**Background**

Secondary schools teach programming and electronics with robots that pupils build themselves. They ask for a four-wheel robot car kit that they can order from a catalogue, build, program and repair over several years. We make teaching kits. Our presses take pieces up to 120 mm long, and two people do all the bench work.

**Goals**

- The car turns on the spot and reaches 0.5 m/s on a level floor.
- It follows a line of 19 mm tape, steers towards light, and stops short of obstacles. It can measure the distance to a wall up to 2 m away, ahead and to both sides.
- Pupils also drive it from a phone or an infrared remote.
- It runs for 2 hours at an average of 7 W.
- Pupils build it with cross-head screwdrivers and small spanners, without solder or glue.
- Worn drive parts and failed sensors or controllers can be replaced with hand tools.

**Constraints**

- 3,000 kits a year, at a works cost of at most €45 each.
- At most 250 x 170 x 180 mm with all cables, and 900 g with cells.
- It uses two protected 18650 cells (18.4 x 67.5 mm, 7.4 V in series) from the schools' own chargers. A cell put in backwards must not power the car.
- Wheels and drive units must swap with the TT-pattern units that schools hold: a 5.4 mm shaft with flats 3.7 mm apart, and two M3 holes 17.5 mm apart, 20.5 mm from the shaft.
- Each wheel takes 25 N from the floor when a pupil leans on the car, and 0.078 N·m when it is held still.
- It crosses a 5 mm door strip.
- Indoor use on dry floors, 10 to 30 °C.

The designer's answer:

## What turning on the spot costs

At the 900 g limit each wheel carries 0.9 × 9.81 / 4 = 2.2 N. Driving on the level needs little torque. Turning on the spot needs far more, because fixed wheels scrub sideways. With a wheelbase of 82 mm, a track of 126 mm and a friction of 0.8, each wheel needs at most 0.8 × 2.2 × 41/63 × 0.0325 = 0.037 N·m. That is about half of the 0.078 N·m available near stall.

| Choice | Alternative | Why it loses |
|---|---|---|
| Fixed wheels, sides run at different speeds | Steered front axle | It cannot turn on the spot |
| Four driven wheels | Two driven, two idle | The idle pair scrubs at an 82 mm arm, so each driven wheel would need 82/63 = 1.3 times its own grip |
| Motors point to nose and tail | Motors point inward | Each reaches 55.5 mm from its wheel shaft, and two need 111 mm. A 115 mm wheelbase would raise the turning torque to 0.052 N·m |
| Two flat decks | Moulded tub | At 226 mm it is too long for our presses |
| One sonar head on a servo | Three fixed heads | It takes two more boards and four more transducers where one 9 g servo does, and looks in only three directions |
| Our own gearbox | Bought closed gear motors | Spare gears would depend on another maker |

The 65 mm tyres leave 17 mm between them. A 13 mm tab of each deck reaches into that gap and carries a post.

## 48:1 inside the TT pattern

A 130-size motor turns at about 9,600 rpm. At 48:1 the wheel makes 200 rpm, or 0.68 m/s unloaded. A ratio of 120:1 would give only 0.27 m/s, and 24:1 would leave 0.039 N·m, with hardly any reserve for turning.

A pinion drives a crown gear (9:27), which turns the motion through a right angle. Three spur pairs follow: 9:36, 15:30 and 15:30. Their axes stand 11.17 mm apart, so the whole train fits a housing 18.8 mm thick. Every mesh pairs acetal with nylon.

The last mesh is loaded most: 0.078 / 0.0075 = 10.4 N. On the 15-tooth nylon pinion this gives 10.4 / (2.3 × 0.5 × 0.3) = 30 MPa, with a Lewis factor of 0.3.

## Where 25 N on a tyre goes

The tyre's middle lies 15 mm outside the shoulder of the shaft, so the shaft bends under 25 × 15 = 375 N·mm. A hardened 2 mm pin runs through the acetal shaft into the hub. Even if it carried everything, it would see at most 25 × 16.4 / 0.785 = 522 MPa, at the outer bearing; steel of 60 HRC yields above 1,500. The outer bearing carries 47 N on 5.4 × 1.5 mm, or 5.8 MPa on ABS.

Each gearbox bolts to an aluminium block. The load acts 38 mm outside the block's middle and puts 25 × 38 = 950 N·mm into the lower deck. Counting only a strip as wide as the block, less its two screw holes, 5 mm acrylic sees 950 / (8.8 × 5² / 6) = 26 MPa. A 3 mm deck would see 72 MPa and could break. The wheel also stands 20.5 mm from the block along the car, which twists the deck with 513 N·mm; this sum leaves that out. The upper deck carries only boards, battery and head, and is 3 mm thick.

## Seeing the line and clearing the strip

Three reflex sensors stand 15 mm apart. When the 19 mm tape is centred, the outer two look 5.5 mm beyond its edges. Their lowest point is 6.9 mm above the floor. Closer sensors would read more strongly, but would catch the door strip.

Two infrared boards look out over the front corners, turned 33° outward, and two light sensors sit inboard of them. The remote's infrared receiver looks up from the front left corner of the board under the controller. Further inboard the ribbons would hide it; here the nearest passes 32 − 20 − 2 = 10 mm to the right of the lens's middle. The sonar board hangs behind a bent acrylic face that pans 90° each way. Stopping this 20 g head from 500°/s within 0.05 s takes about 0.0014 N·m, and the servo is rated at 0.06 N·m.

## Power and heat

The cells hold 2.2 × 7.4 = 16.3 Wh. A dual bridge rated at 2 A a side drives two motors per side, which together draw 1.4 A when stalled. One chip therefore serves all four motors, which helps the cost. It drops about 2 V, which leaves 5.4 V for motors made for 3 to 6 V; full cells at 8.4 V give 0.4 V too much at first, so programs must cap the duty at 94%. At rated load it loses about 1.4 × 2 = 2.8 W. With an estimated 12 K/W, the heat sink runs 34 K above the room. A temperature switch, glued at our bench to the end of its base, stops the motors at 70 °C.

The sink stands between the decks and reaches under the rear cable hole, which vents it. With its board and posts it is 35.6 mm tall, so the 40 mm deck posts leave 4.4 mm above it.

The pack has a 4 A resettable fuse against a peak of 3.8 A. It holds less when warm, so its derating must be worked out. A 5 A slide switch cuts all drives.

## Pieces, materials and processes

| Pieces | Material | Process | What it asks of the shape |
|---|---|---|---|
| Decks | Cast acrylic, 5 and 3 mm | Laser; the lower deck's mount holes then drilled in a jig | Flat outlines; 3.1 mm holes keep the wheels straight |
| Face bracket | Acrylic, 3 mm | Laser, hot bend | One bend, 3 mm inside radius |
| Motor mounts | Aluminium 6061 | Sawn bar, drilled, tapped | One block for all corners |
| Gearbox halves, rims | ABS | Injection moulding | Draft; slides for the rim's tyre well |
| Battery case, lid | ABS | Injection moulding | 91 mm long, within our presses |
| Gears, pinion, stub shaft | Acetal, nylon | Injection moulding | Gates kept off running faces |
| Motor straps | Clear TPU | Injection moulding | Eyes that hook over lugs |
| Tyres | Natural rubber | Pressed and cured | Mould parts in the tread's middle groove |
| Battery contacts | Phosphor bronze, spring steel | Cut and bent; coiled | Clips fold over the case's partitions |
| Heat sink | Aluminium 6063 | Sawn profile, tapped, anodised | Constant section |
| Boards | FR4 | Etched, placed, soldered | Keyed or pin plugs |

Motors, servo, pins, posts, screws, cells, switch and connectors are bought.

## Leads, building and opening

Leads pass between the decks through two 24 mm holes. Sensor ribbons arch above the boards, the highest to about 164 mm. All four gear motors are wired alike and differ only in their cable tie, whose head must lie on top to clear the deck. With a new tie, any one fits any corner.

At the bench, the gears, pins and motor drop into the gearbox base from one side, and the cover closes on them. Two people cannot afford fitting work on 12,000 gearboxes a year.

Pupils bolt the gear motors to their mounts, then fill the lower deck, fit the posts and add the prepared upper deck. Head, controller and plugs follow. The wheels push on after these, since they hide the gearbox bolts, and the cells go in last.

To open a gearbox, a pupil pulls off the wheel, cuts one cable tie, unhooks the strap, and removes two bolts and two screws. The other gears are trapped until the output gear is pulled off its pin.

## Check against the brief

| Target | Verdict |
|---|---|
| 250 x 170 x 180 mm | Met: about 227 x 152 x 164 mm, with cables and at any angle of the head |
| 900 g | To be weighed; estimate 750 g |
| 0.5 m/s | To be tested: about 0.6 m/s unloaded at 5.4 V, if the motor's speed holds at 6 V |
| Turning on the spot | Met on paper for short turns: 0.037 N·m is above the drive's rated 0.03, but half of its 0.078 peak |
| 2 h at 7 W | Met with new 2,200 mAh cells: 16.3 / 7 = 2.3 h. Cells aged below 14 / 7.4 = 1.9 Ah miss it and must be replaced |
| 19 mm line, light, obstacles, 2 m distance | To be tested |
| Phone and remote | To be tested: the radio module and the infrared receiver are fitted, and the nearest ribbon passes 10 mm beside the receiver's lens. The doubtful case is a remote held low, since the lens looks up; if it fails, the receiver must be tilted |
| 25 N on a wheel | To be tested: the deck at 26 MPa and the hollow tyre are the doubtful pieces. The deck's twist and notches must be worked out first, and may call for a wider block |
| 0.078 N·m held | Met on paper for strength: 30 MPa in the worst tooth, where moist nylon yields at about 45 |
| 5 mm strip | Met on paper: 1.9 mm under the sensors, and 3.7 mm to the floor when the rear wheels stand on the strip, less what the tyres sink; a front wheel climbs with 2.2 × 17.3 = 38 N·mm of its 78 |
| TT pattern | Met for shaft and holes; a school's own drive unit also needs our keyed plug on its leads, so an adapter lead must join the kit |
| Cells 18.4 x 67.5 mm | Met: they lie 19.4 mm apart, and the springs take 65 to 69.5 mm |
| Reversed cell | To be tested: ribs stand 0.6 mm proud of the plus contacts and hold the flat end off, but the contact that joins the cells has only one, so a tilted cell is the doubtful case; if it touches, that rib must stand further out |
| Building without solder or glue | Met: plugs, screws and push fits |
| Repair with hand tools | Met for wheels, whole drive units and boards. To be tested for single gears: the output gear must come off its pressed pin (if not, ease the 0.06 mm press), and the gearbox needs a new cable tie |
| Several years' use | Not shown: gear and brush wear need an endurance run |
| 10 to 30 °C | Heat to be tested: about 64 °C at the sink in a 30 °C room; if the switch trips in normal driving, the sink must grow |
| €45 | Not costed; served by one gearbox design, one bridge, untooled decks and motors without encoders. Parts, and two people's bench hours for 3,000 kits, are still to be added up |

Known weak spots:

- A long stall of all wheels trips the heat switch, but one held wheel warms the sink by only 0.7 × 2 × 12 = 17 K. Each motor needs its own resettable fuse, not in the model yet.
- Reversing at full speed may pull the cells to about 5.3 V for a moment. The 5 V converter cuts off below 5.6 V, so that threshold is averaged over 0.2 s. This needs a test.
- Without encoders, the car does not hold a straight course by itself.
- The ribbon arches can snag; ties must be added.

design.py (build123d, millimetres) builds the pieces and their assembly, and ends with product, the parts list, where each made piece names the folder of its shop programs. Its other words: bodies: what moves as one, the first standing still; joins: how the copies of a body hold; joints: a tree, each at 0 in the pose drawn; holds_by: the pair that keeps a setting, or hand, or load; stops: copies that meet at the end of a range; couples: gears, screws, belts and cables; rolls: how it runs on the floor; cables: drawn only; order: each copy with the way it comes from, and how far; show: about six seconds of the product at work; along: threaded on before the wire is fixed; yearly: how many are made in a year; spec: the ratings, loads, sizes and flows of such a product; drives: what moves each axis. Part 1 of 3:

FILE: design.py
"""Four-wheel-drive teaching car: two acrylic decks, four 48:1 gear motors and a panning sonar head.

The nose points to -y and +x is the car's left.
"""

import math

from build123d import *


# ---------------------------------------------------------------- chassis
TYRE_D, TYRE_W = 65, 26
WHEELBASE, TRACK = 82, 126
AXLE_Z = TYRE_D / 2
DECK_L, DECK_W, NOSE_R = 226, 96, 80
EAR_Y, TAB_X, TAB_W, DECK_CORNER = 76, 64, 13, 4
LOWER_T, UPPER_T = 5, 3
LOWER_HOLE, M3_HOLE, M2_HOLE = 3.6, 3.2, 2.2
POST_X, POST_Y, POST_L, POST_AF, POST_THREAD = 57.5, 81.5, 40, 4.7, 8
BOARD_POST_L, SPACER_L = 10, 1.5
MOUNT_L, MOUNT_T, MOUNT_H, MOUNT_R = 15, 6, 24, 1
MOUNT_TAP_PITCH, MOUNT_TAP_DEPTH, MOUNT_DRILL_DEPTH = 9, 6.5, 8.5
MOUNT_HOLE = 3.1  # drilled close on the M3 screws, which so locate each mount and keep its wheel straight
LOWER_TOP = AXLE_Z - MOUNT_H / 2
LOWER_Z = LOWER_TOP - LOWER_T
UPPER_Z = LOWER_TOP + POST_L
UPPER_TOP = UPPER_Z + UPPER_T
WAY_YS, WAY_D = (-45, 42), 24  # cable ways in the upper deck; the rear one also vents the heat sink
LOWER_WAY_Y, LOWER_WAY_D = -54, 16
CROSS_L, CROSS_W, CROSS_STEM_L, CROSS_STEM_W = 47, 11, 31, 20  # window over the line board

# ---------------------------------------------------------------- gearbox: z along the output shaft, motor at -x
DRAFT, PIN_DRAFT = 1, 0.6
SHUT_OFF = 4  # lean of faces along which a mould's core shuts on its cavity
LEAD_IN = 0.3  # chamfer on bores, shaft ends and teeth that slide into mesh
BOX_X = 28  # inboard face from the centre line
BOX_W, BOX_T, BOX_NOSE, BOX_BACK, BOX_R = 22.5, 18.8, 11.25, -26.5, 5
BOX_WALL = 1.2
BOX_MID = BOX_T / 2
COVER_PAD_R = 9
BOX_CORNER = 5.8  # filled corners that take the pegs
SHROUD_END, SHROUD_D, SHROUD_T = -40, 22.3, 17.4
LUG_X, LUG_L, LUG_W, LUG_H, LUG_R = -32.8, 3.6, 4.8, 1.8, 1.5
BOLT_X, BOLT_PITCH, BOLT_HOLE = -20.5, 17.5, 3.1
BOX_SCREW_X, BOX_SCREW_PITCH, BOX_SCREW_L = -23.9, 10.4, 16
PEG_AT, PEG_D, PEG_H = 8.3, 1.5, 1.8
NOSE_TAB_L, NOSE_TAB_W, NOSE_TAB_T = 5.4, 5.2, 2.4
SHAFT_D, SHAFT_FLATS, SHAFT_OUT, SHAFT_PLAY, SHAFT_RING = 5.4, 3.7, 9.5, 0.15, 0.6  # TT motor shaft
PIN_D, PIN_L, PIN_PRESS, PIN_PLAY = 2, 18, 0.06, 0.1
IDLER_PIN_Z, IDLER_FIT = 1.6, 0.04  # the idlers' pin is shut in between two blind holes
AXLE_PIN_Z, AXLE_PIN_L = 2, 24  # it runs through the outer bearing and on into the wheel's hub
STRAP_T, STRAP_W, STRAP_EYE_W, STRAP_RING_D, STRAP_END = 0.8, 8.5, 11, 15.4, -28.6
STRAP_MARK_D, STRAP_MARK_DEPTH = 3.4, 0.1  # round marks on the legs
STRAP_STRETCH = 0.35  # by which the strap is too short for its lugs
TIE_X, TIE_W, TIE_T, TIE_HEAD_L, TIE_HEAD_W, TIE_HEAD_H = -43.2, 2.5, 1, 5, 4.7, 3.6  # 2.5 mm cable tie

# The train is 3 x 4 x 2 x 2 = 48:1, greased, and its output shaft runs in the housing
MODULE, PRESSURE_ANGLE, BACKLASH = 0.5, 20, 0.1
PINION_TEETH, CROWN_TEETH, SECOND_TEETH, SMALL_TEETH, LARGE_TEETH = 9, 27, 36, 15, 30
PINION_SHIFT, SMALL_SHIFT = 0.4, 0.2
ADDENDUM, PINION_ADDENDUM = 1, 0.9  # in modules; the nine-tooth pinions are topped to keep a land
MESH_CLOSING = 0.08  # the pins stand this much closer than the pitch circles, since the load takes up their play
IDLER_X = MESH_CLOSING - MODULE * (SMALL_TEETH + LARGE_TEETH) / 2
END_PLAY, SEAT_PLAY = 0.2, 0.05  # the crown and third gears run close on their seats
CROWN_Z, CROWN_T, CROWN_OUT = 5.1, 1.2, 7.8
CROWN_IN = MODULE * CROWN_TEETH / 2  # the crown's straight teeth run outward from its pitch circle
SECOND_Z, THIRD_Z, OUTPUT_Z, WHEEL_FACE = 8.4, 12.7, 14.8, 2
PINION_X, PINION_L, PINION_PRESS = -20.3, 4.2, 0.04
GATE_POCKET_AT, GATE_POCKET_D, GATE_POCKET_DEPTH = 3.6, 2.4, 0.6  # sinks the output gear's gate below the face that the second gear runs on
LAST_RATIO = -LARGE_TEETH / SMALL_TEETH
SECOND_RATIO = -SECOND_TEETH / PINION_TEETH
CROWN_RATIO = -CROWN_TEETH / PINION_TEETH

# Motor, size 130
MOTOR_X, MOTOR_D, MOTOR_FLATS, CAN_L, CAP_L = -27.5, 20.1, 15.1, 20, 5
MOTOR_BOSS_D, MOTOR_BOSS_L, CAP_BOSS_D, CAP_BOSS_FLATS, CAP_BOSS_L = 6.1, 1.6, 10, 8, 2.3
ROTOR_L, ROTOR_OUT = 38.5, 10.5
KNURL_L, KNURL_TEETH = 3.3, 10  # under the pinion
MOTOR_BACK = MOTOR_X - CAN_L - CAP_L
BED_D, BED_FLATS = MOTOR_D + 0.1, MOTOR_FLATS + 0.1  # the motor's bed in the shroud
TAG_X, TAG_Y = MOTOR_BACK + 3, 6

# ---------------------------------------------------------------- wheel: z along its axis, from the inboard face
SEAT_R, FLANGE_R, FLANGE_T, BARREL_R, LEDGE_R = 24.7, 26.2, 1.5, 23.2, 21.2
SPOKES, SPOKE_TIP_W, VALLEY_R, VALLEY_FILLET = 5, 4.2, 10, 3.6
STAR_BACK, STAR_CROWN, STAR_EDGE = 19, 24.3, 22.2
DISH_R, DISH_FLOOR, CAP_R, CAP_TOP, CAP_HOLE = 9.3, 20.8, 4.9, 22, 1.9
DIMPLE_AT, DIMPLE_D, DIMPLE_DEPTH = 13.5, 1, 0.25  # one on each spoke
HUB_D, HUB_OUT, HUB_LEAD_IN = 8.2, 2, 0.5
HUB_PRESS, HUB_ROUND_PLAY = 0.06, 0.06  # the hub grips the shaft's flats and springs oval into the play; it goes on and off with about 45 N
TYRE_PRESS = 1  # the tyre is stretched 2% onto its seat
TYRE_CROWN, TYRE_SHOULDER = 0.5, 3
TYRE_WALL = 2
TREAD_BLOCKS, TREAD_GROOVES, TREAD_PITCH, TREAD_DEPTH, TREAD_GAP, TREAD_SKEW = 26, 5, 4.1, 0.7, 1.5, 8
SEAM_W, SEAM_H = 0.4, 0.25  # ridge round the tread's middle groove
WHEEL_Z = (TRACK - TYRE_W) / 2 - BOX_X  # its inboard face, on the gearbox

# ---------------------------------------------------------------- head
PAN_Y = -82.5
SERVO_L, SERVO_W, SERVO_AXIS, SERVO_UP, SERVO_DOWN = 22.6, 12.2, 6.1, 6.3, 16.8  # 9 g micro servo
SERVO_EARS, SERVO_EAR_T, SERVO_HOLES, SERVO_COLLAR_D, SERVO_COLLAR_H = 32.3, 2.2, 27.8, 11.6, 3.6
SERVO_MID = SERVO_L / 2 - SERVO_AXIS
SERVO_LEAD_Z = 4 - SERVO_DOWN
SERVO_PLAY, SERVO_NOTCH_W, SERVO_NOTCH_L = 0.5, 5, 1.6  # the deck's window, and the notch under the ear that lets the lead through
SPLINE_D, SPLINE_TEETH, SPLINE_H = 4.8, 21, 3.4
HORN_HUB_D, HORN_T, HORN_BOLTS, HORN_GAP = 7, 1.5, 22, 0.4
HEAD_Z = UPPER_TOP + SERVO_UP + SERVO_COLLAR_H + HORN_GAP
FACE_T, FACE_BEND_R, FACE_Y, FOOT_BACK = 3, 3, -14, 7.5
FACE_CHIN = FACE_BEND_R + FACE_T
FACE_BEND_WIDTHS = [22.3, 20.7, 18.5, 16.4, 15.1, 14.6, 14.5]  # half widths at even steps round the bend
FACE_CORNERS = [(25.3, 11.5, 10), (25.3, 19, 15), (23.8, 25, 10), (27, 37.4, 3.5), (11, 32.5, 8)]  # x, z, radius
EYE_PITCH, EYE_Z, CAN_D, CAN_H = 26, 16.5, 16, 12

# ---------------------------------------------------------------- battery box
CASE_Y, CASE_L, CASE_W, CASE_H, CASE_WALL, CASE_R = 76.5, 91, 43, 22, 1.5, 2.5
CASE_RIM, CASE_END_T = 19, 2
CASE_BOLTS = 50
CASE_FILLET, PARTITION_FILLET = CASE_WALL / 2, 0.4  # inside corners; less at the partitions' roots, so that the walls don't sink
LATCH_W, LATCH_Z, LATCH_H, LATCH_CATCH, LATCH_BARB = 10, 17.8, 2.9, 19.8, 0.45
TENON_NECK, TENON_W, TENON_H, TENON_PLAY = 6, 9.6, 2.3, 0.2  # T-slot for the lid's far end
CELL_D, CELL_L, CELL_PITCH = 18.4, 67.5, 19.4  # protected 18650 cells; the springs take 65 to 69.5
PARTITION_XS, PARTITION_T, PARTITION_H = (-40.5, 35.1), 1.4, 16
CLIP_T, CLIP_R, CLIP_W, CLIP_LONG, CLIP_SHORT = 0.3, 0.6, 10, 11, 6
CLIP_GAP, CLIP_FREE = 1.5, 4  # the short leg is bent 4 degrees further than it sits
CLIP_BACK = PARTITION_XS[1] + CLIP_GAP / 2 + CLIP_T  # the terminal clips' short legs
GUARD_L, GUARD_T, GUARD_OFFSET = 1.65, 0.9, 5.75  # ribs that locate the clips and keep a reversed cell off them
SPRING_D, SPRING_WIRE, SPRING_COILS, SPRING_FREE = 7, 0.6, 3, 11
SPRING_L = PARTITION_XS[1] - PARTITION_XS[0] - CLIP_GAP - 2 * CLIP_T - CELL_L
CELL_Z = CASE_WALL + CELL_D / 2
SADDLE_XS, SADDLE_T, SADDLE_H = (-17, 12), 1, 8.5
SWITCH_L, SWITCH_W, SWITCH_H, SWITCH_TRAVEL, SWITCH_PITCH, SWITCH_PIN_T = 12.7, 6.9, 8, 4, 4.7, 0.4
SWITCH_X, SWITCH_Y, SWITCH_Z, LEVER_L, LEVER_W, LEVER_OUT = 40.2, 19.75, 12.4, 4, 3, 4  # its lever passes the rear wall; up is on
FUSE_X, FUSE_Y, FUSE_Z = 38.2, -0.5, 14.4  # between the plus clip and the switch
FUSE_L, FUSE_W, FUSE_T, FUSE_PITCH, FUSE_LEAD = 10, 8.9, 3, 5.1, 0.8  # radial resettable fuse
LEAD_X, LEAD_Y, LEAD_Z = 40.6, -17.5, 17  # the leads' tie, inside the front wall

# ---------------------------------------------------------------- boards: z = 0 is the underside
PCB_T, PITCH, XH_PITCH = 1.6, 2.54, 2.5
HEADER_H, HEADER_PIN, HEADER_OUT, HEADER_BEND, PLUG_L, SOCKET_H = 2.5, 0.64, 6, 3.9, 14, 8.5
LEAD_HOLE, FINE_LEAD_HOLE, LEAD_TAIL = 1, 0.9, 2.8
CONTACT_GRIP = 0.03  # by which plugs are tight on their pins
XH_W, XH_H, XH_FLOOR, XH_PLUG_H = 5.8, 7, 2, 7.8  # JST XH
UNO_ORIGIN = (36.4, 24.1)  # the shield has the UNO's outline and holes, turned half round
UNO_OUTLINE = [(0, 0), (66, 0), (66, 2.5), (68.6, 5.1), (68.6, 37.8), (66, 40.4), (66, 51.8), (64.5, 53.3), (0, 53.3)]
UNO_HOLES = [(66, 7.6), (66, 35.5), (15.2, 50.8), (14, 2.5)]
SHIELD_OUTLINE = [(UNO_ORIGIN[0] - x, UNO_ORIGIN[1] - y) for x, y in UNO_OUTLINE]
SHIELD_HOLES = [(UNO_ORIGIN[0] - x, UNO_ORIGIN[1] - y) for x, y in UNO_HOLES]
CONTROLLER_L, CONTROLLER_W, CONTROLLER_AT = 51.5, 28.5, (-2.75, -2.5)  # 30-pin ESP32 board
CONTROLLER_PINS, CONTROLLER_ROWS, CONTROLLER_ROW_X = 15, 25.4, -1.45
RADIO_L, RADIO_W, RADIO_T = 25.5, 18, 0.8  # ESP32-WROOM-32
RADIO_X = (RADIO_L - CONTROLLER_L) / 2
SOCKET_X = CONTROLLER_AT[0] + CONTROLLER_ROW_X
SOCKET_YS = [CONTROLLER_AT[1] + side * CONTROLLER_ROWS / 2 for side in (-1, 1)]
ARRAY_COLUMNS, ARRAY_OFFSET = 13, 18.9  # signal, supply and ground rows beside each socket
ARRAY_X = SOCKET_X - (CONTROLLER_PINS - ARRAY_COLUMNS) * PITCH / 2
ARRAY_YS = [CONTROLLER_AT[1] + side * ARRAY_OFFSET for side in (-1, 1)]
SONAR_PORT, LINE_PORT, JUMPER_AT, POWER_PORT = (-8.5, 22), (5, 22), (25.5, -16), (30.5, 3.5)
JACK_AT = 38.2, 13  # the barrel socket's mouth
RECEIVER_AT = 32, -19  # the infrared receiver's middle lead, in the corner that the ribbons leave open
BARREL_D, DC_PLUG_L = 5.5, 31  # DC plug 5.5 x 2.5, centre plus
DC_SOCKET_PIN = 2.45  # centre pin
DC_SOCKET_MOUTH = 6.4  # opening for the plug
DC_SOCKET_WIDE = 9  # body width
DC_SOCKET_HIGH = 11  # height of the front block
DC_SOCKET_BLOCK = 3.5  # length of the front block
DC_SOCKET_LEN = 14.5  # body length
DC_SOCKET_FRONT = 13.7  # from the origin to the front face
DC_SOCKET_AXIS = 6.5  # the plug's axis above the board
DC_SOCKET_DEEP = 9.5  # depth that the plug enters
DC_SOCKET_SLEEVE = 6  # from the origin forward to the sleeve's terminal
DC_SOCKET_SIDE = [4.7, 3]  # the switch's terminal: sideways, forward
DC_SOCKET_TAB = [2.4, 0.4, 3.5]  # terminals: width, thickness, length below the board
JACK_PIN = JACK_AT[0] - DC_SOCKET_FRONT, JACK_AT[1]
JACK_TAGS = [(0, 0, 90), (DC_SOCKET_SLEEVE, 0, 90), (*DC_SOCKET_SIDE[::-1], 0)]  # x, y and angle from the centre pin's terminal
DRIVER_Y, DRIVER_W, DRIVER_L, DRIVER_HOLES = -8, 48, 52, (41, 45)
DRIVER_SIGNALS, DRIVER_SIDE, DRIVER_POWER_Y, DRIVER_MOTOR_Y = (0, -22.5), 20.5, 0, 11
SINK_Y, SINK_W, SINK_L, SINK_H, SINK_BASE, SINK_SCREW_Z = 7.6, 23, 36, 24, 4.5, 18  # it reaches past the board, to under the rear cable way
SINK_SPINE, SINK_FINS, SINK_FIN_T = 5, 5, 1.5  # fins on each side of the spine
SINK_FOOT_PITCH, SINK_TAP_DEPTH, SINK_DRILL_DEPTH = 14, 5.5, 7.5  # two M2 screws hold it on the board
TEMP_SWITCH_L, TEMP_SWITCH_W, TEMP_SWITCH_T, TEMP_SWITCH_LIFT = 20, 7.5, 4, 2
TEMP_SWITCH_AT = -SINK_W / 2, SINK_Y + SINK_BASE / 2  # against the end of the sink's base
BRIDGE_ROWS = 9.6, 4.5  # odd and even leads, from the heat sink's face
OBSTACLE_W, OBSTACLE_L, OBSTACLE_AT, OBSTACLE_ANGLE = 14, 30, (42, -77.5), 33
OBSTACLE_HOLE_Y, OBSTACLE_HEADER_Y, OBSTACLE_TRIMMER, OBSTACLE_EYES, OBSTACLE_EYE_Y = 7.3, 12.8, (-3.3, -1), 7.4, -12.5
LIGHT_W, LIGHT_L, LIGHT_AT, LIGHT_ANGLE = 15, 19, (32.5, -92.5), 30
LIGHT_HOLES, LIGHT_HOLE_Y, LIGHT_HEADER_Y, LIGHT_CELL_Y, LIGHT_CELL_LEADS = 9.6, -3.5, 7.2, 1, 3.4
LINE_Y, LINE_W, LINE_L, LINE_HOLES = -90, 47, 32.6, (39.4, 25)
REFLEX_LEADS = [(-2.75, 1.27), (-2.75, -1.27), (2.75, -1.27), (2.75, 1.27)]  # TCRT5000: collector, emitter, cathode, anode
REFLEX_CLIPS, REFLEX_CLIP_HOLE, REFLEX_PEG = 3.8, 2.5, (-4.65, -2.45)  # TCRT5000: holes for its two clips and its key peg
TRIMMER_H, PRESET_BASE_H, PRESET_H = 4.6, 4.2, 6.4  # the obstacle boards' trimmers, and the line board's with its open rotor
LINE_SENSOR_PITCH, LINE_TRIMMER, LINE_PORT_Y = 15, (3.5, -11.5), 8
SONAR_W, SONAR_H, SONAR_HOLES, SONAR_HOLE, SONAR_HEADER_Y, CRYSTAL_Y = 45, 21, (40.6, 16.6), 1.8, 8, -7
CRYSTAL_L, CRYSTAL_W = 10.6, 4.2
WIRE_D = 1.4

UP = (Align.CENTER, Align.CENTER, Align.MIN)
DOWN = (Align.CENTER, Align.CENTER, Align.MAX)


def polar(radius, angle):
    return radius * math.cos(angle), radius * math.sin(angle)


def corners(width, length, y=0):
    return [(sx * width / 2, y + sy * length / 2) for sx in (-1, 1) for sy in (-1, 1)]


def in_row(count, pitch):
    return [(k - (count - 1) / 2) * pitch for k in range(count)]


def nearest(shapes, *point):
    return shapes.sort_by_distance(Vector(*point))[0]


def on_deck(place, x, y):
    point = (place * Pos(x, y)).position
    return point.X, point.Y


# ---------------------------------------------------------------- where things sit
CORNERS = {"front right": (-1, -1, 6), "front left": (1, -1, 20), "rear right": (-1, 1, -11), "rear left": (1, 1, 40)}  # side, end, wheel's angle
GEARBOXES = [Plane((side * BOX_X, end * WHEELBASE / 2, AXLE_Z), (0, -end, 0), (side, 0, 0)).location for side, end, _ in CORNERS.values()]
WHEEL_ANGLES = [angle for _, _, angle in CORNERS.values()]
BOX_SCREW_SPOTS = [(BOX_SCREW_X, y) for y in in_row(2, BOX_SCREW_PITCH)]
MOUNT_SPOTS = [(side * (BOX_X - MOUNT_T / 2), end * (WHEELBASE / 2 - BOLT_X)) for side, end, _ in CORNERS.values()]
MOUNT_SCREW_SPOTS = [(x, y + dy) for x, y in MOUNT_SPOTS for dy in in_row(2, MOUNT_TAP_PITCH)]
POST_SPOTS = [(x, y) for x in (-POST_X, POST_X) for y in (-POST_Y, 0, POST_Y)]
DRIVER_SPOTS = corners(*DRIVER_HOLES, DRIVER_Y)
SINK_SPOTS = [(x, SINK_Y + SINK_BASE / 2) for x in in_row(2, SINK_FOOT_PITCH)]
LINE_SPOTS = corners(*LINE_HOLES, LINE_Y)
CASE_SPOTS = [(x, CASE_Y) for x in in_row(2, CASE_BOLTS)]
SERVO_SPOTS = [(0, PAN_Y + SERVO_MID + dy) for dy in in_row(2, SERVO_HOLES)]
SHIELD = Pos(0, 0, UPPER_TOP + BOARD_POST_L)
CONTROLLER = SHIELD * Pos(*CONTROLLER_AT, PCB_T + SOCKET_H + HEADER_H)
DRIVER = Pos(0, DRIVER_Y, LOWER_TOP + BOARD_POST_L)
LINE = Pos(0, LINE_Y, LOWER_Z) * Rot(0, 180, 0)
OBSTACLES = [Pos(side * OBSTACLE_AT[0], OBSTACLE_AT[1], UPPER_TOP + SPACER_L) * Rot(0, 0, side * OBSTACLE_ANGLE) for side in (-1, 1)]
LIGHTS = [Pos(side * LIGHT_AT[0], LIGHT_AT[1], UPPER_TOP + SPACER_L) * Rot(0, 0, side * LIGHT_ANGLE) for side in (-1, 1)]
OBSTACLE_SPOTS = [on_deck(board, 0, OBSTACLE_HOLE_Y) for board in OBSTACLES]
LIGHT_SPOTS = [on_deck(board, x, LIGHT_HOLE_Y) for board in LIGHTS for x in in_row(2, LIGHT_HOLES)]
SERVO = Pos(0, PAN_Y, UPPER_TOP) * Rot(0, 0, -90)
HEAD = Pos(0, PAN_Y, HEAD_Z)
SONAR = HEAD * Plane((0, FACE_Y + FACE_T, EYE_Z), (-1, 0, 0), (0, 1, 0)).location
CASE = Pos(0, CASE_Y, UPPER_TOP)
SWITCH = CASE * Plane((SWITCH_X, SWITCH_Y, SWITCH_Z), (0, 0, 1), (0, 1, 0)).location


def part_on(board, x, y, angle=0):
    return board * Pos(x, y, PCB_T) * Rot(0, 0, angle)


def array_plug(row, column):
    """A three-way plug on the front (0) or rear (1) pin array; along its x lie signal, supply and ground."""
    return part_on(SHIELD, ARRAY_X + in_row(ARRAY_COLUMNS, PITCH)[column], ARRAY_YS[row], 90 if row else -90) * Pos(0, 0, HEADER_H)


ON_BENT_PINS = Pos(0, 1.5, HEADER_BEND) * Rot(-90, 0, 0)
SENSOR_HEADERS = [part_on(board, 0, OBSTACLE_HEADER_Y) for board in OBSTACLES] + [part_on(board, 0, LIGHT_HEADER_Y) for board in LIGHTS]
SONAR_HEADER = part_on(SONAR, 0, SONAR_HEADER_Y)
SENSOR_PLUGS = [header * ON_BENT_PINS for header in SENSOR_HEADERS]
SENSOR_PORT_PLUGS = [array_plug(0, column) for column in (5, 4, 2, 6)]
SERVO_PLUG = array_plug(1, 6)
SONAR_PLUGS = [part_on(SHIELD, *SONAR_PORT) * Pos(0, 0, HEADER_H), SONAR_HEADER * ON_BENT_PINS]
LINE_PLUG = part_on(SHIELD, *LINE_PORT) * Pos(0, 0, HEADER_H)
DRIVER_PLUG = part_on(SHIELD, ARRAY_X + (ARRAY_COLUMNS - 6) * PITCH / 2, ARRAY_YS[0] + PITCH) * Pos(0, 0, HEADER_H)
MOTOR_SOCKETS = [part_on(DRIVER, side * DRIVER_SIDE, end * DRIVER_MOTOR_Y, end * 90) for side, end, _ in CORNERS.values()]
TWO_WAY_SOCKETS = [*MOTOR_SOCKETS, part_on(DRIVER, DRIVER_SIDE, DRIVER_POWER_Y, 90), part_on(SHIELD, *POWER_PORT)]
SIGNAL_SOCKET = part_on(DRIVER, *DRIVER_SIGNALS)
LINE_SOCKET = part_on(LINE, 0, LINE_PORT_Y) * Pos(0, -XH_FLOOR / 2, XH_W / 2) * Rot(-90, 0, 0)
IN_SOCKET = Pos(0, 0, XH_FLOOR)
JACK_MOUTH = part_on(SHIELD, *JACK_AT) * Pos(0, 0, DC_SOCKET_AXIS) * Rot(0, 90, 0)
TRIMMERS = [part_on(board, *OBSTACLE_TRIMMER) for board in OBSTACLES]
PRESET = part_on(LINE, *LINE_TRIMMER)


# ---------------------------------------------------------------- decks and mounts
def deck_outline():
    ear_x = math.sqrt(NOSE_R**2 - (NOSE_R - DECK_L / 2 + EAR_Y) ** 2)
    with BuildSketch() as outline:
        with BuildLine():
            ThreePointArc((-ear_x, EAR_Y), (0, DECK_L / 2), (ear_x, EAR_Y))
            Polyline((ear_x, EAR_Y), (DECK_W / 2, EAR_Y), (DECK_W / 2, TAB_W / 2), (TAB_X, TAB_W / 2), (TAB_X, 0),
                     (-TAB_X, 0), (-TAB_X, TAB_W / 2), (-DECK_W / 2, TAB_W / 2), (-DECK_W / 2, EAR_Y), (-ear_x, EAR_Y))
        make_face()
        mirror(about=Plane.XZ)
        fillet([v for v in outline.vertices() if abs(v.Y) > 1], DECK_CORNER)
    return outline.sketch


def make_lower_deck():
    with BuildPart() as deck:
        with BuildSketch():
            add(deck_outline())
            with BuildSketch(mode=Mode.PRIVATE) as cross:
                Rectangle(CROSS_L, CROSS_W)
                Rectangle(CROSS_STEM_W, CROSS_STEM_L)
                fillet(cross.vertices(), 3.5)
            with Locations((0, LINE_Y)):
                add(cross.sketch, mode=Mode.SUBTRACT)
            with Locations((0, LOWER_WAY_Y)):
                Circle(LOWER_WAY_D / 2, mode=Mode.SUBTRACT)
            with Locations(*POST_SPOTS, *DRIVER_SPOTS, *LINE_SPOTS):
                Circle(LOWER_HOLE / 2, mode=Mode.SUBTRACT)
            with Locations(*MOUNT_SCREW_SPOTS):
                Circle(MOUNT_HOLE / 2, mode=Mode.SUBTRACT)
        extrude(amount=LOWER_T)
    return deck.part


def make_upper_deck():
    with BuildPart() as deck:
        with BuildSketch():
            add(deck_outline())
            with Locations((0, PAN_Y + SERVO_MID)):
                RectangleRounded(SERVO_W + SERVO_PLAY, SERVO_L + SERVO_PLAY, 0.7, mode=Mode.SUBTRACT)  # window for a 9 g servo
                SlotCenterToCenter(SERVO_HOLES, M2_HOLE, rotation=90, mode=Mode.SUBTRACT)  # its bolts' holes open into it and leave no web to crack
            with Locations((0, PAN_Y - SERVO_AXIS - SERVO_PLAY / 2)):
                RectangleRounded(SERVO_NOTCH_W, 2 * SERVO_NOTCH_L, 0.5, mode=Mode.SUBTRACT)
            with Locations(*[(0, y) for y in WAY_YS]):
                Circle(WAY_D / 2, mode=Mode.SUBTRACT)
            with Locations(*POST_SPOTS, *SHIELD_HOLES, *CASE_SPOTS, *OBSTACLE_SPOTS):
                Circle(M3_HOLE / 2, mode=Mode.SUBTRACT)
            with Locations(*LIGHT_SPOTS):
                Circle(M2_HOLE / 2, mode=Mode.SUBTRACT)
        extrude(amount=UPPER_T)
    return deck.part


def make_motor_mount():
    with BuildPart() as mount:
        Box(MOUNT_T, MOUNT_L, MOUNT_H, align=UP)
        fillet(mount.edges().filter_by(Axis.Z), MOUNT_R)
        with Locations(*[Location((0, 0, MOUNT_H / 2 + z), (0, 90, 0)) for z in in_row(2, BOLT_PITCH)]):
            Cylinder(M3_HOLE / 2, MOUNT_T, mode=Mode.SUBTRACT)
        with GridLocations(0, MOUNT_TAP_PITCH, 1, 2):  # M3, tapped from below
            Cylinder(1.5, MOUNT_TAP_DEPTH, align=UP, mode=Mode.SUBTRACT)
            Cylinder(1.25, MOUNT_DRILL_DEPTH, align=UP, mode=Mode.SUBTRACT)
    return mount.part


# ---------------------------------------------------------------- gearbox
def flatted(diameter, flats, plane=Plane.XY):
    """A circle with two flats across its y."""
    with BuildSketch(plane) as section:
        Circle(diameter / 2)
        Rectangle(diameter + 1, flats, mode=Mode.INTERSECT)
    return section.sketch


def mouth(diameter, inward=1):
    """The lead-in of a round bore that starts on z = 0 and runs up (1) or down (-1)."""
    with BuildPart() as lead_in:
        with BuildSketch(Plane.XZ):
            Polygon((0, 0), (diameter / 2 + LEAD_IN, 0), (diameter / 2, inward * LEAD_IN), (0, inward * LEAD_IN), align=None)
        revolve(axis=Axis.Z)
    return lead_in.part


def cored_holes(spots, diameter, floor=0):
    """Holes that core pins form from the parting down; the diameter is that at the floor."""
    height = BOX_MID - floor
    with BuildPart() as pins:
        with Locations(*[(x, y, floor) for x, y in spots]):
            Cone(diameter / 2, diameter / 2 + height * math.tan(math.radians(PIN_DRAFT)), height, align=UP)
    return pins.part


def shroud_body(diameter, flats, front, back, draft=DRAFT):
    """Half of a motor-shaped prism below the parting, with draft on both ends."""
    with BuildPart() as body:
        with BuildSketch(Plane.XY.offset(BOX_MID)):
            with Locations(((front + back) / 2, 0)):
                Rectangle(front - back, 2 * BOX_W)
        extrude(amount=-BOX_MID, taper=draft)
        extrude(flatted(diameter, flats, Plane((front + 1, 0, BOX_MID), (0, 1, 0), (1, 0, 0))), back - front - 2, mode=Mode.INTERSECT)
    return body.part


def gearbox_half():
    """What base and cover share: the floor lies on z = 0 and the parting on z = BOX_MID."""
    nose, side, back = BOX_NOSE - BOX_WALL, BOX_W / 2 - BOX_WALL, MOTOR_X + 2
    room = [(nose, side - BOX_CORNER), (nose - BOX_CORNER, side), (BOLT_X + 2.6, side), (BOLT_X + 2.6, 7), (BOX_SCREW_X + 2, 3.1), (back, 3.1)]
    with BuildPart() as half:
        with BuildSketch(Plane.XY.offset(BOX_MID)) as outline:
            with Locations(((BOX_NOSE + BOX_BACK) / 2, 0)):
                Rectangle(BOX_NOSE - BOX_BACK, BOX_W)
            fillet(outline.vertices().group_by(Axis.X)[-1], BOX_R)
        extrude(amount=-BOX_MID, taper=DRAFT)
        add(shroud_body(SHROUD_D, SHROUD_T, BOX_BACK + 0.5, SHROUD_END))
        with BuildSketch(Plane.XZ) as lug:  # the strap rides up its round side and hooks on
            with Locations((LUG_X, BOX_MID - SHROUD_T / 2 - LUG_H / 2)):
                Rectangle(LUG_L, LUG_H)
            fillet(nearest(lug.vertices(), LUG_X - LUG_L, -LUG_H), LUG_R)
        extrude(amount=LUG_W / 2, both=True)
        Cylinder(SHAFT_D / 2 + 1.4, SHAFT_RING, align=DOWN)
        with BuildSketch(Plane.XY.offset(BOX_MID)):
            Polygon(*[(x, -y) for x, y in room[::-1]], *room, align=None)
        extrude(amount=BOX_WALL - BOX_MID, taper=DRAFT, mode=Mode.SUBTRACT)
        add(shroud_body(BED_D, BED_FLATS, MOTOR_X + 0.1, SHROUD_END - 2), mode=Mode.SUBTRACT)
        with Locations(Location((MOTOR_X + 0.5, 0, BOX_MID), (0, 90, 0))):
            Cylinder(MOTOR_BOSS_D / 2 + 0.03, 4, mode=Mode.SUBTRACT)  # centres the motor's boss
        Cylinder((SHAFT_D + SHAFT_PLAY) / 2, BOX_T, mode=Mode.SUBTRACT)
        with Locations((0, 0, BOX_WALL)):
            add(mouth(SHAFT_D + SHAFT_PLAY, -1), mode=Mode.SUBTRACT)
        add(cored_holes([(BOLT_X, y) for y in in_row(2, BOLT_PITCH)], BOLT_HOLE), mode=Mode.SUBTRACT)
        add(cored_holes([(BOX_BACK + 2.3, y) for y in in_row(2, BOLT_PITCH)], 2.2, 2 * BOX_WALL), mode=Mode.SUBTRACT)  # keep the walls even
    return half.part


def make_gearbox_base():
    boss_top = CROWN_Z - SEAT_PLAY
    with BuildPart() as base:
        add(gearbox_half())
        with BuildSketch(Plane.XY.offset(BOX_MID)) as tab:
            with Locations((BOX_NOSE + NOSE_TAB_L / 2 - 0.25, 0)):
                Rectangle(NOSE_TAB_L + 0.5, NOSE_TAB_W)
            with Locations((BOX_NOSE + NOSE_TAB_L / 2, 0)):
                Circle(1.4, mode=Mode.SUBTRACT)
        extrude(amount=-NOSE_TAB_T)
        with Locations((IDLER_X, 0, BOX_WALL)):
            Cone(2.3, 2.2, boss_top - BOX_WALL, align=UP)
        with Locations((IDLER_X, 0, IDLER_PIN_Z)):
            Cylinder((PIN_D + IDLER_FIT) / 2, boss_top, align=UP, mode=Mode.SUBTRACT)
        with Locations((IDLER_X, 0, boss_top)):
            add(mouth(PIN_D + IDLER_FIT, -1), mode=Mode.SUBTRACT)
        with Locations((PEG_AT, -PEG_AT, BOX_MID), (PEG_AT, PEG_AT, BOX_MID)):
            Cone(PEG_D / 2, PEG_D / 2 - 0.1, PEG_H, align=UP)
        add(cored_holes(BOX_SCREW_SPOTS, 1.45, BOX_T - BOX_SCREW_L - 1), mode=Mode.SUBTRACT)  # pilots for 2 mm tapping screws
    return base.part


def make_gearbox_cover():
    with BuildPart() as cover:
        add(gearbox_half())
        with BuildSketch(Plane.XZ):  # thickens the floor round the bearing, which takes the pull when a wheel comes off
            Polygon((SHAFT_D / 2 + 1, 0), (COVER_PAD_R, 0), (COVER_PAD_R - 3 * SHAFT_RING, -SHAFT_RING), (SHAFT_D / 2 + 1, -SHAFT_RING), align=None)
        revolve(axis=Axis.Z)
        with Locations((IDLER_X, 0, 0)):
            Cylinder(2, 2, align=DOWN)  # locating boss
        with Locations((IDLER_X, 0, BOX_T - IDLER_PIN_Z - PIN_L - END_PLAY)):
            Cylinder((PIN_D + IDLER_FIT) / 2, BOX_MID, align=UP, mode=Mode.SUBTRACT)
        with Locations((IDLER_X, 0, BOX_WALL)):
            add(mouth(PIN_D + IDLER_FIT, -1), mode=Mode.SUBTRACT)
        with Locations((PEG_AT, -PEG_AT, BOX_MID), (PEG_AT, PEG_AT, BOX_MID)):
            Cylinder(PEG_D / 2 + 0.05, PEG_H + 0.4, align=DOWN, mode=Mode.SUBTRACT)
            add(mouth(PEG_D + 0.1, -1), mode=Mode.SUBTRACT)
        add(cored_holes(BOX_SCREW_SPOTS, M2_HOLE), mode=Mode.SUBTRACT)
    return cover.part


def tip_radius(count, shift):
    return MODULE * (count / 2 + shift + (PINION_ADDENDUM if count == PINION_TEETH else ADDENDUM))


def teeth(count, shift, z=0, gap_first=False):
    """Involute teeth at height z, with a tooth (or a gap) on +x."""
    angle = math.radians(PRESSURE_ANGLE)
    pitch = MODULE * count / 2
    base, root, tip = pitch * math.cos(angle), pitch - MODULE * (1.25 - shift), tip_radius(count, shift)

    def half_tooth(radius):
        roll = math.acos(min(base / radius, 1))
        return (math.pi / 2 + 2 * shift * math.tan(angle)) / count - BACKLASH / (4 * pitch) + math.tan(angle) - angle - math.tan(roll) + roll

    flank = [(r, half_tooth(r)) for r in (root, (root + tip) / 2, tip)]
    step = 2 * math.pi / count
    with BuildSketch(Plane.XY.offset(z)) as outline:
        with BuildLine():
            for k in range(count):
                at = (k + gap_first / 2) * step
                rising, falling = [polar(r, at - a) for r, a in flank], [polar(r, at + a) for r, a in flank[::-1]]
                ThreePointArc(*rising)
                Line(rising[-1], falling[0])
                ThreePointArc(*falling)
                Line(falling[-1], polar(root, at + step - flank[0][1]))
        make_face()
    return outline.sketch


def small_teeth(z, top):
    """The pinion of a compound gear; its teeth are chamfered at the top, where the next wheel slides in."""
    with BuildPart() as pinion:
        with Locations((0, 0, z)):
            Cylinder(tip_radius(SMALL_TEETH, SMALL_SHIFT) + 0.1, top - z, align=UP)
        chamfer(pinion.edges().sort_by(Axis.Z)[-1], LEAD_IN + 0.1)
        extrude(teeth(SMALL_TEETH, SMALL_SHIFT, z), top - z, mode=Mode.INTERSECT)
    return pinion.part


def make_motor_pinion():
    """Its bore is blind: it is pressed on until the shaft's end meets the floor."""
    with BuildPart() as pinion:
        extrude(teeth(PINION_TEETH, PINION_SHIFT), PINION_L)
        Cylinder((PIN_D - PINION_PRESS) / 2, MOTOR_X + ROTOR_OUT - PINION_X, align=UP, mode=Mode.SUBTRACT)
        add(mouth(PIN_D - PINION_PRESS), mode=Mode.SUBTRACT)
    return pinion.part


def make_crown_gear():
    tip = BOX_MID - CROWN_Z - MODULE * (PINION_TEETH / 2 + PINION_SHIFT - 0.9)
    slope = math.tan(math.radians(PRESSURE_ANGLE + 3))
    land = MODULE * (math.pi / 4 - 0.9 * slope) - BACKLASH / 2
    foot = land + (tip - CROWN_T) * slope
    with BuildPart() as tooth:
        with BuildSketch(Plane.YZ.offset(CROWN_IN)):
            Polygon((-foot, CROWN_T), (foot, CROWN_T), (land, tip), (-land, tip), align=None)
        extrude(amount=CROWN_OUT - CROWN_IN - 0.05)
    with BuildPart() as gear:
        Cylinder(CROWN_OUT, CROWN_T, align=UP)
        with PolarLocations(0, CROWN_TEETH):
            add(tooth.part)
        extrude(teeth(PINION_TEETH, PINION_SHIFT, CROWN_T), SECOND_Z + WHEEL_FACE + END_PLAY - CROWN_Z - CROWN_T)
        Cylinder(1.8, THIRD_Z - SEAT_PLAY - CROWN_Z, align=UP)  # neck that carries the third gear
        Hole((PIN_D + PIN_PLAY) / 2)
        add(mouth(PIN_D + PIN_PLAY), mode=Mode.SUBTRACT)
    return gear.part


def make_second_gear():
    with BuildPart() as gear:
        extrude(teeth(SECOND_TEETH, -PINION_SHIFT, gap_first=True), WHEEL_FACE)
        add(small_teeth(WHEEL_FACE, OUTPUT_Z - END_PLAY - SECOND_Z))
        Hole((PIN_D + PIN_PLAY) / 2)
        add(mouth(PIN_D + PIN_PLAY), mode=Mode.SUBTRACT)
    return gear.part


def make_third_gear():
    face = OUTPUT_Z - THIRD_Z - 2.5 * END_PLAY
    with BuildPart() as gear:
        extrude(teeth(LARGE_TEETH, -SMALL_SHIFT), face)
        add(small_teeth(face, BOX_T - BOX_WALL - END_PLAY - THIRD_Z))
        Hole((PIN_D + PIN_PLAY) / 2)
        add(mouth(PIN_D + PIN_PLAY), mode=Mode.SUBTRACT)
    return gear.part


def pin_seat(z, floor):
    """A four-sided blind bore from z: two sides crush on the pin, and the two under the shaft's flats only guide it, so that these don't swell."""
    inward = math.copysign(1, floor - z)
    with BuildPart() as bore:
        with BuildSketch(Plane.XY.offset(z)):
            RectangleRounded(PIN_D - PIN_PRESS, PIN_D, 0.7)
        extrude(amount=floor - z)
        with BuildSketch(Plane.XY.offset(z + inward * LEAD_IN)):
            RectangleRounded(PIN_D - PIN_PRESS, PIN_D, 0.7)
        extrude(amount=-inward * LEAD_IN, taper=-45)
    return bore.part


def make_output_gear():
    collar, shoulder, end = BOX_T - BOX_WALL - END_PLAY - OUTPUT_Z, WHEEL_Z - HUB_OUT - OUTPUT_Z, BOX_T + SHAFT_OUT - OUTPUT_Z
    with BuildPart() as gear:
        extrude(teeth(LARGE_TEETH, -SMALL_SHIFT, gap_first=True), collar - 0.3)
        Cylinder(SHAFT_D / 2 + 1, collar, align=UP)  # thrust collar
        Cylinder(SHAFT_D / 2, shoulder, align=UP)
        draft = (end - shoulder) * math.tan(math.radians(PIN_DRAFT))
        with Locations((0, 0, shoulder)):
            Cone(SHAFT_D / 2, SHAFT_D / 2 - draft, end - shoulder, align=UP)
        with BuildSketch(Plane.YZ) as flats:  # they run out in a radius, which the hub's lead-in clears
            Polygon((SHAFT_FLATS / 2, shoulder), (SHAFT_D, shoulder), (SHAFT_D, end), (SHAFT_FLATS / 2 - draft, end), align=None)
            fillet(nearest(flats.vertices(), SHAFT_FLATS / 2, shoulder), HUB_LEAD_IN)
            mirror(about=Plane.YZ)
        extrude(amount=SHAFT_D, both=True, mode=Mode.SUBTRACT)
        chamfer(gear.faces().sort_by(Axis.Z)[-1].edges(), LEAD_IN)
        add(pin_seat(0, AXLE_PIN_Z + AXLE_PIN_L - OUTPUT_Z), mode=Mode.SUBTRACT)
        with Locations((GATE_POCKET_AT, 0)):
            Cone(GATE_POCKET_D / 2 + 0.2, GATE_POCKET_D / 2, GATE_POCKET_DEPTH, align=UP, mode=Mode.SUBTRACT)
        with Locations((0, 0, end)):
            Cone(0.7, 0.8, 1.2, align=DOWN, mode=Mode.SUBTRACT)
    return gear.part


def make_stub_shaft():
    """The inner end of the output shaft; its z is the gearbox's."""
    top, shoulder, end = SECOND_Z - END_PLAY, -2 * SHAFT_RING, 0.5 - SHAFT_OUT
    with BuildPart() as stub:
        with Locations((0, 0, BOX_WALL + END_PLAY)):
            Cylinder(SHAFT_D / 2 + 1, 1.2, align=UP)  # thrust collar
            Cone(SHAFT_D / 2, SHAFT_D / 2 - 0.15, top - BOX_WALL - END_PLAY, align=UP)
            Cylinder(SHAFT_D / 2, BOX_WALL + END_PLAY - shoulder, align=DOWN)
        extrude(flatted(SHAFT_D, SHAFT_FLATS, Plane.XY.offset(shoulder)), end - shoulder, taper=PIN_DRAFT)
        chamfer(stub.faces().sort_by(Axis.Z)[0].edges(), LEAD_IN)
        add(pin_seat(top, AXLE_PIN_Z), mode=Mode.SUBTRACT)
        with Locations((0, 0, end)):
            Cone(0.8, 0.7, 8, align=UP, mode=Mode.SUBTRACT)
    return stub.part


def strap_leg(lift=0):
    """The strap's inner face in x and z, from its hooked end to the back of the motor."""
    return [(STRAP_END, SHROUD_T / 2 + lift), (SHROUD_END - 0.4 - lift / 2, SHROUD_T / 2 + lift), (SHROUD_END - 1.2 - lift / 2, MOTOR_FLATS / 2 + lift),
            (MOTOR_BACK + 0.8 - lift / 2, MOTOR_FLATS / 2 + lift), (MOTOR_BACK - lift, MOTOR_FLATS / 2 - 0.8 + lift / 2)]


def make_motor_strap():
    """Its x is the gearbox's; z = 0 lies on the motor's axis."""
    inner, outer = strap_leg(), strap_leg(STRAP_T)
    with BuildPart() as strap:
        with BuildSketch(Plane.XZ):
            Polygon(*outer, *[(x, -z) for x, z in outer[::-1]], *[(x, -z) for x, z in inner], *inner[::-1], align=None)
        extrude(amount=STRAP_EYE_W / 2, both=True)
        with BuildSketch() as plan:
            with Locations((SHROUD_END, 0)):
                Rectangle(2 * (STRAP_END - SHROUD_END), STRAP_EYE_W)
                fillet(plan.vertices().group_by(Axis.X)[-1], 2)
                Rectangle(CAN_L, 2 * STRAP_EYE_W, align=(Align.MAX, Align.CENTER), mode=Mode.SUBTRACT)
                Rectangle(CAN_L, STRAP_W, align=(Align.MAX, Align.CENTER))
            with Locations((LUG_X + LUG_L / 2 - STRAP_STRETCH, 0)):
                Rectangle(LUG_L + 0.3, LUG_W + 0.4, align=(Align.MAX, Align.CENTER), mode=Mode.SUBTRACT)  # eye for the lug
        extrude(amount=BOX_T, both=True, mode=Mode.INTERSECT)
        extrude(flatted(STRAP_RING_D, MOTOR_FLATS - 1.6, Plane.YZ.offset(MOTOR_BACK)), -STRAP_T)
        extrude(flatted(CAP_BOSS_D + 0.3, CAP_BOSS_FLATS + 0.3, Plane.YZ.offset(MOTOR_BACK)), -STRAP_T, mode=Mode.SUBTRACT)
        with Locations(*[(MOTOR_BACK + STRAP_MARK_D, 0, z) for z in in_row(2, MOTOR_FLATS + 2 * STRAP_T)]):
            Cylinder(STRAP_MARK_D / 2, 2 * STRAP_MARK_DEPTH, mode=Mode.SUBTRACT)
    return strap.part


def make_motor_can():
    """Its front lies on z = 0 and the shaft points to +z."""
    with BuildPart() as can:
        extrude(flatted(MOTOR_D, MOTOR_FLATS), -CAN_L)
        fillet(can.faces().sort_by(Axis.Z)[-1].edges(), 0.9)
        Cylinder(MOTOR_BOSS_D / 2, MOTOR_BOSS_L, align=UP)
        Cylinder(PIN_D / 2 + 0.02, 3 * CAN_L, mode=Mode.SUBTRACT)
    return can.part


def make_motor_end_cap():
    with BuildPart() as cap:
        extrude(flatted(MOTOR_D, MOTOR_FLATS, Plane.XY.offset(-CAN_L)), -CAP_L)
        fillet(cap.faces().sort_by(Axis.Z)[0].edges(), 1.6)
        extrude(flatted(CAP_BOSS_D, CAP_BOSS_FLATS, Plane.XY.offset(-CAN_L - CAP_L)), -CAP_BOSS_L)
        fillet(cap.faces().sort_by(Axis.Z)[0].edges(), 0.5)
        with Locations(*[(0, y, -CAN_L - CAP_L - CAP_BOSS_L) for y in in_row(2, CAP_BOSS_FLATS / 2)]):
            Box(CAP_BOSS_FLATS - 1, 0.6, 0.8, mode=Mode.SUBTRACT)  # grooves beside the bearing
        Cylinder(PIN_D / 2 + 0.02, 3 * CAN_L, mode=Mode.SUBTRACT)
    return cap.part


def make_motor_tag():
    with BuildPart() as tag:
        with BuildSketch():
            SlotOverall(3.2, 2, rotation=90)
            Circle(0.45, mode=Mode.SUBTRACT)
        extrude(amount=-0.3)
    return tag.part


def make_motor_shaft():
    with BuildPart() as shaft:
        with Locations((0, 0, ROTOR_OUT)):
            Cylinder(PIN_D / 2, ROTOR_L, align=DOWN)
        chamfer(shaft.edges().filter_by(GeomType.CIRCLE), 0.2)
        with BuildSketch(Plane.XY.offset(ROTOR_OUT)):
            with PolarLocations(PIN_D / 2, KNURL_TEETH):
                Rectangle(0.2, 0.2, rotation=45)
        extrude(amount=-KNURL_L, mode=Mode.SUBTRACT)
    return shaft.part


def make_cable_tie():
    """Round the motor and its strap, which run along x, and over both leads on the +z flat."""
    with BuildSketch() as bundle:
        add(flatted(MOTOR_D, MOTOR_FLATS + 2 * STRAP_T))
        with Locations((0, MOTOR_FLATS / 2 + WIRE_D)):
            RectangleRounded(2 * TAG_Y + WIRE_D + 0.4, 4, WIRE_D / 2, align=(Align.CENTER, Align.MAX))
    with BuildPart() as tie:
        with BuildSketch(Plane.YZ):
            add(bundle.sketch)
            offset(amount=TIE_T)
            add(bundle.sketch, mode=Mode.SUBTRACT)
        extrude(amount=TIE_W / 2, both=True)
        with Locations((0, MOTOR_D / 2 + 0.1, 0)):
            Box(TIE_HEAD_W, TIE_HEAD_H, TIE_HEAD_L, align=(Align.CENTER, Align.MIN, Align.CENTER))  # ratchet head
    return tie.part

def make_lead_tie():
    """Round the two battery leads, which run along y; its head takes a pull against the wall of the case."""
    r = WIRE_D
    with BuildPart() as tie:
        with Locations((-r - TIE_T / 2, 0, -r - TIE_HEAD_H / 2)):
            Box(TIE_HEAD_L, TIE_HEAD_W, TIE_HEAD_H)
            fillet(tie.edges().filter_by(Axis.Z), TIE_HEAD_L / 5)
            fillet(tie.faces().sort_by(Axis.Z)[0].edges(), TIE_T / 3)
            Box(TIE_T * 2, TIE_W + 0.6, TIE_HEAD_H, mode=Mode.SUBTRACT)  # the slot for the tail
            Box(TIE_T, TIE_W, TIE_HEAD_H)  # the tail, cut flush
        with BuildSketch(Plane.XZ):  # the strap leaves the head sideways and comes back down into it
            Circle(r + TIE_T)
            with Locations((-(r + TIE_T) / 2, -(r + TIE_T) / 2)):
                Rectangle(r + TIE_T, r + TIE_T)
            Circle(r, mode=Mode.SUBTRACT)
            with Locations((-r / 2, -r / 2)):
                Rectangle(r, r, mode=Mode.SUBTRACT)
        extrude(amount=TIE_W / 2, both=True)
    return tie.part


# ---------------------------------------------------------------- wheel
def make_rim():
    tip_angle = SPOKE_TIP_W / 2 / BARREL_R
    step = 2 * math.pi / SPOKES
    face_z = STAR_CROWN - (STAR_CROWN - STAR_EDGE + 0.2) * (DIMPLE_AT - DISH_R) / (SEAT_R - DISH_R)
    with BuildPart() as star:
        with BuildSketch(Plane.XY.offset(STAR_BACK)) as outline:
            Polygon(*[p for k in range(SPOKES) for p in (polar(BARREL_R + 0.6, k * step - tip_angle), polar(BARREL_R + 0.6, k * step + tip_angle), polar(VALLEY_R, (k + 0.5) * step))], align=None)
            fillet([v for v in outline.vertices() if math.hypot(v.X, v.Y) < LEDGE_R], VALLEY_FILLET)
        extrude(amount=TYRE_W - STAR_BACK, taper=DRAFT)
        with BuildSketch(Plane.XZ) as crown:
            Polygon((0, STAR_BACK), (SEAT_R, STAR_BACK), (SEAT_R, STAR_EDGE - 0.2), (DISH_R, STAR_CROWN), (DISH_R - 1.2, DISH_FLOOR),
                    (CAP_R + 0.2, DISH_FLOOR), (CAP_R, CAP_TOP), (0, CAP_TOP), align=None)
            fillet(nearest(crown.vertices(), DISH_R, STAR_CROWN), 0.8)
        revolve(axis=Axis.Z, mode=Mode.INTERSECT)
        fillet(nearest(star.faces(), (DISH_R + BARREL_R) / 2, 0, TYRE_W).outer_wire().edges(), 0.7)
        with BuildSketch(Plane.XY.offset(STAR_BACK)):
            with PolarLocations(0, SPOKES):
                Polygon((10.6, -3.9), (19.7, -1.7), (19.7, 1.7), (10.6, 3.9), align=None)  # the spokes are cored from behind
        extrude(amount=2.1, mode=Mode.SUBTRACT)
        with Locations((0, 0, face_z - DIMPLE_DEPTH)):
            with PolarLocations(DIMPLE_AT, SPOKES):
                Cone(DIMPLE_D / 2 - 0.1, DIMPLE_D / 2 + 0.1, 2 * DIMPLE_DEPTH, align=UP, mode=Mode.SUBTRACT)
    with BuildPart() as rim:
        with BuildSketch(Plane.XZ) as barrel:
            Polygon((BARREL_R, 0), (FLANGE_R, 0), (FLANGE_R, FLANGE_T - 0.2), (SEAT_R, FLANGE_T), (SEAT_R, TYRE_W - FLANGE_T), (FLANGE_R, TYRE_W - FLANGE_T + 0.2),
                    (FLANGE_R, TYRE_W), (BARREL_R + 0.3, TYRE_W), (BARREL_R - 0.2, STAR_EDGE - 0.8), (LEDGE_R + 0.1, STAR_EDGE - 1), (LEDGE_R, STAR_BACK), (BARREL_R - 0.4, STAR_BACK), align=None)
            fillet(barrel.vertices().group_by(Axis.Y)[-1], 0.9)
        revolve(axis=Axis.Z)
        add(star.part)
        with Locations((0, 0, -HUB_OUT)):
            Cone(HUB_D / 2, HUB_D / 2 + 0.3, STAR_BACK + HUB_OUT, align=UP)
            Cone(SHAFT_FLATS / 2 - 0.1, SHAFT_FLATS / 2 - 0.4, DISH_FLOOR + HUB_OUT - 0.5, align=UP, mode=Mode.SUBTRACT)
        socket = flatted(SHAFT_D + HUB_ROUND_PLAY, SHAFT_FLATS - HUB_PRESS, Plane.XY.offset(-HUB_OUT))  # grips the TT motor's shaft
        extrude(socket, BOX_T + SHAFT_OUT - WHEEL_Z + HUB_OUT + 0.4, taper=PIN_DRAFT, mode=Mode.SUBTRACT)
        chamfer(rim.faces().sort_by(Axis.Z)[0].inner_wires().edges(), HUB_LEAD_IN)
        Hole(CAP_HOLE / 2, 2 * TYRE_W)
    return rim.part


def make_tyre():
    radius, edge, seat = TYRE_D / 2, TYRE_W / 2, SEAT_R - TYRE_PRESS / 2
    shoulder, bead, roof = edge - TYRE_SHOULDER, edge - FLANGE_T - TYRE_WALL, radius - TREAD_DEPTH - TYRE_WALL
    middle = Plane((0, 0, edge), (1, 0, 0), (0, -1, 0))

    def tread(across):
        return radius - TYRE_CROWN * (across / shoulder) ** 2

    with BuildPart() as sipes:
        for side in (-1, 1):
            with BuildSketch(middle.rotated((-side * TREAD_SKEW, 0, 0))):
                floor = [(tread(across) - TREAD_DEPTH + 0.1, side * across) for across in (0.4, shoulder / 2, shoulder)]
                with BuildLine():
                    ThreePointArc(*floor)
                    Polyline(floor[-1], (radius - TYRE_SHOULDER + 0.2, side * (edge + 0.5)), (radius + 1, side * (edge + 0.5)), (radius + 1, floor[0][1]), floor[0])
                make_face()
            extrude(amount=TREAD_GAP / 2, both=True)
    with BuildPart() as tyre:
        with BuildSketch(middle):
            with BuildLine():
                ThreePointArc(*[(tread(across), across) for across in (-shoulder, 0, shoulder)])
                for side in (-1, 1):
                    wall = tread(shoulder) - TYRE_SHOULDER + 0.3
                    TangentArc((tread(shoulder), side * shoulder), (wall, side * edge), tangent=(-2 * TYRE_CROWN / shoulder, side))
                    Polyline((wall, side * edge), (FLANGE_R + 0.4, side * edge), (FLANGE_R, side * (edge - FLANGE_T + 0.2)), (seat, side * (edge - FLANGE_T)))
                Line((seat, FLANGE_T - edge), (seat, edge - FLANGE_T))
            make_face()
            with Locations(*[(tread(across), across) for across in in_row(TREAD_GROOVES, TREAD_PITCH)]):
                Rectangle(2 * TREAD_DEPTH, TREAD_GAP, mode=Mode.SUBTRACT)
            with Locations((radius - TREAD_DEPTH, 0)):
                Rectangle(2 * SEAM_H, SEAM_W)
            with BuildSketch(mode=Mode.PRIVATE) as hollow:  # the tyre is a shell
                with BuildLine():
                    ThreePointArc((roof - TYRE_CROWN, -bead), (roof, 0), (roof - TYRE_CROWN, bead))
                    Polyline((roof - TYRE_CROWN, bead), (seat - 1, bead), (seat - 1, -bead), (roof - TYRE_CROWN, -bead))
                make_face()
                fillet(hollow.vertices().group_by(Axis.X)[-1], 1)
            add(hollow.sketch, mode=Mode.SUBTRACT)
        revolve(axis=Axis.Z)
        with PolarLocations(0, TREAD_BLOCKS, start_angle=180 / TREAD_BLOCKS):
            add(sipes.part, mode=Mode.SUBTRACT)
    return tyre.part


# ---------------------------------------------------------------- head
def face_outline():
    """The flat of the cat's face above the bend, with its height as y."""
    right = [(FACE_BEND_WIDTHS[0], FACE_CHIN), *[(x, z) for x, z, _ in FACE_CORNERS]]
    with BuildSketch() as face:
        Polygon(*right, *[(-x, z) for x, z in right[::-1]], align=None)
        for x, z, radius in FACE_CORNERS:
            fillet([nearest(face.vertices(), side * x, z) for side in (-1, 1)], radius)
        with Locations((0, EYE_Z)):
            with GridLocations(EYE_PITCH, 0, 2, 1):
                Circle(CAN_D / 2 + 0.15, mode=Mode.SUBTRACT)
            with GridLocations(*SONAR_HOLES, 2, 2):
                Circle(M2_HOLE / 2, mode=Mode.SUBTRACT)
            with Locations((0, SONAR_HEADER_Y)):
                Rectangle(4 * PITCH, 3, mode=Mode.SUBTRACT)  # room for the header's solder joints
            with Locations((0, CRYSTAL_Y)):
                SlotOverall(CRYSTAL_L + 0.6, CRYSTAL_W + 0.6, mode=Mode.SUBTRACT)
    return face.sketch


def foot_outline():
    front = FACE_Y + FACE_CHIN
    with BuildSketch() as foot:
        with Locations((0, (front + FOOT_BACK) / 2)):
            Rectangle(2 * FACE_BEND_WIDTHS[-1], FOOT_BACK - front)
        fillet(foot.vertices().group_by(Axis.Y)[-1], 3)
        Circle(HORN_HUB_D / 2 + 0.15, mode=Mode.SUBTRACT)
        with GridLocations(HORN_BOLTS, 0, 2, 1):
            Circle(M2_HOLE / 2, mode=Mode.SUBTRACT)
    return foot.sketch


def make_face_bracket():
    """The origin lies on the pan axis, under the foot."""
    with BuildPart() as bracket:
        for k, half_width in enumerate(FACE_BEND_WIDTHS):
            out, down = polar(1, k * math.pi / 2 / (len(FACE_BEND_WIDTHS) - 1))
            radius = FACE_BEND_R + FACE_T / 2
            with BuildSketch(Plane((0, FACE_Y + FACE_CHIN - radius * out, FACE_CHIN - radius * down), (1, 0, 0), (0, down, -out))):
                Rectangle(2 * half_width, FACE_T)
        loft()
        extrude(Plane.XZ.offset(-FACE_Y) * face_outline(), FACE_T, dir=(0, 1, 0))
        extrude(foot_outline(), FACE_T)
    return bracket.part
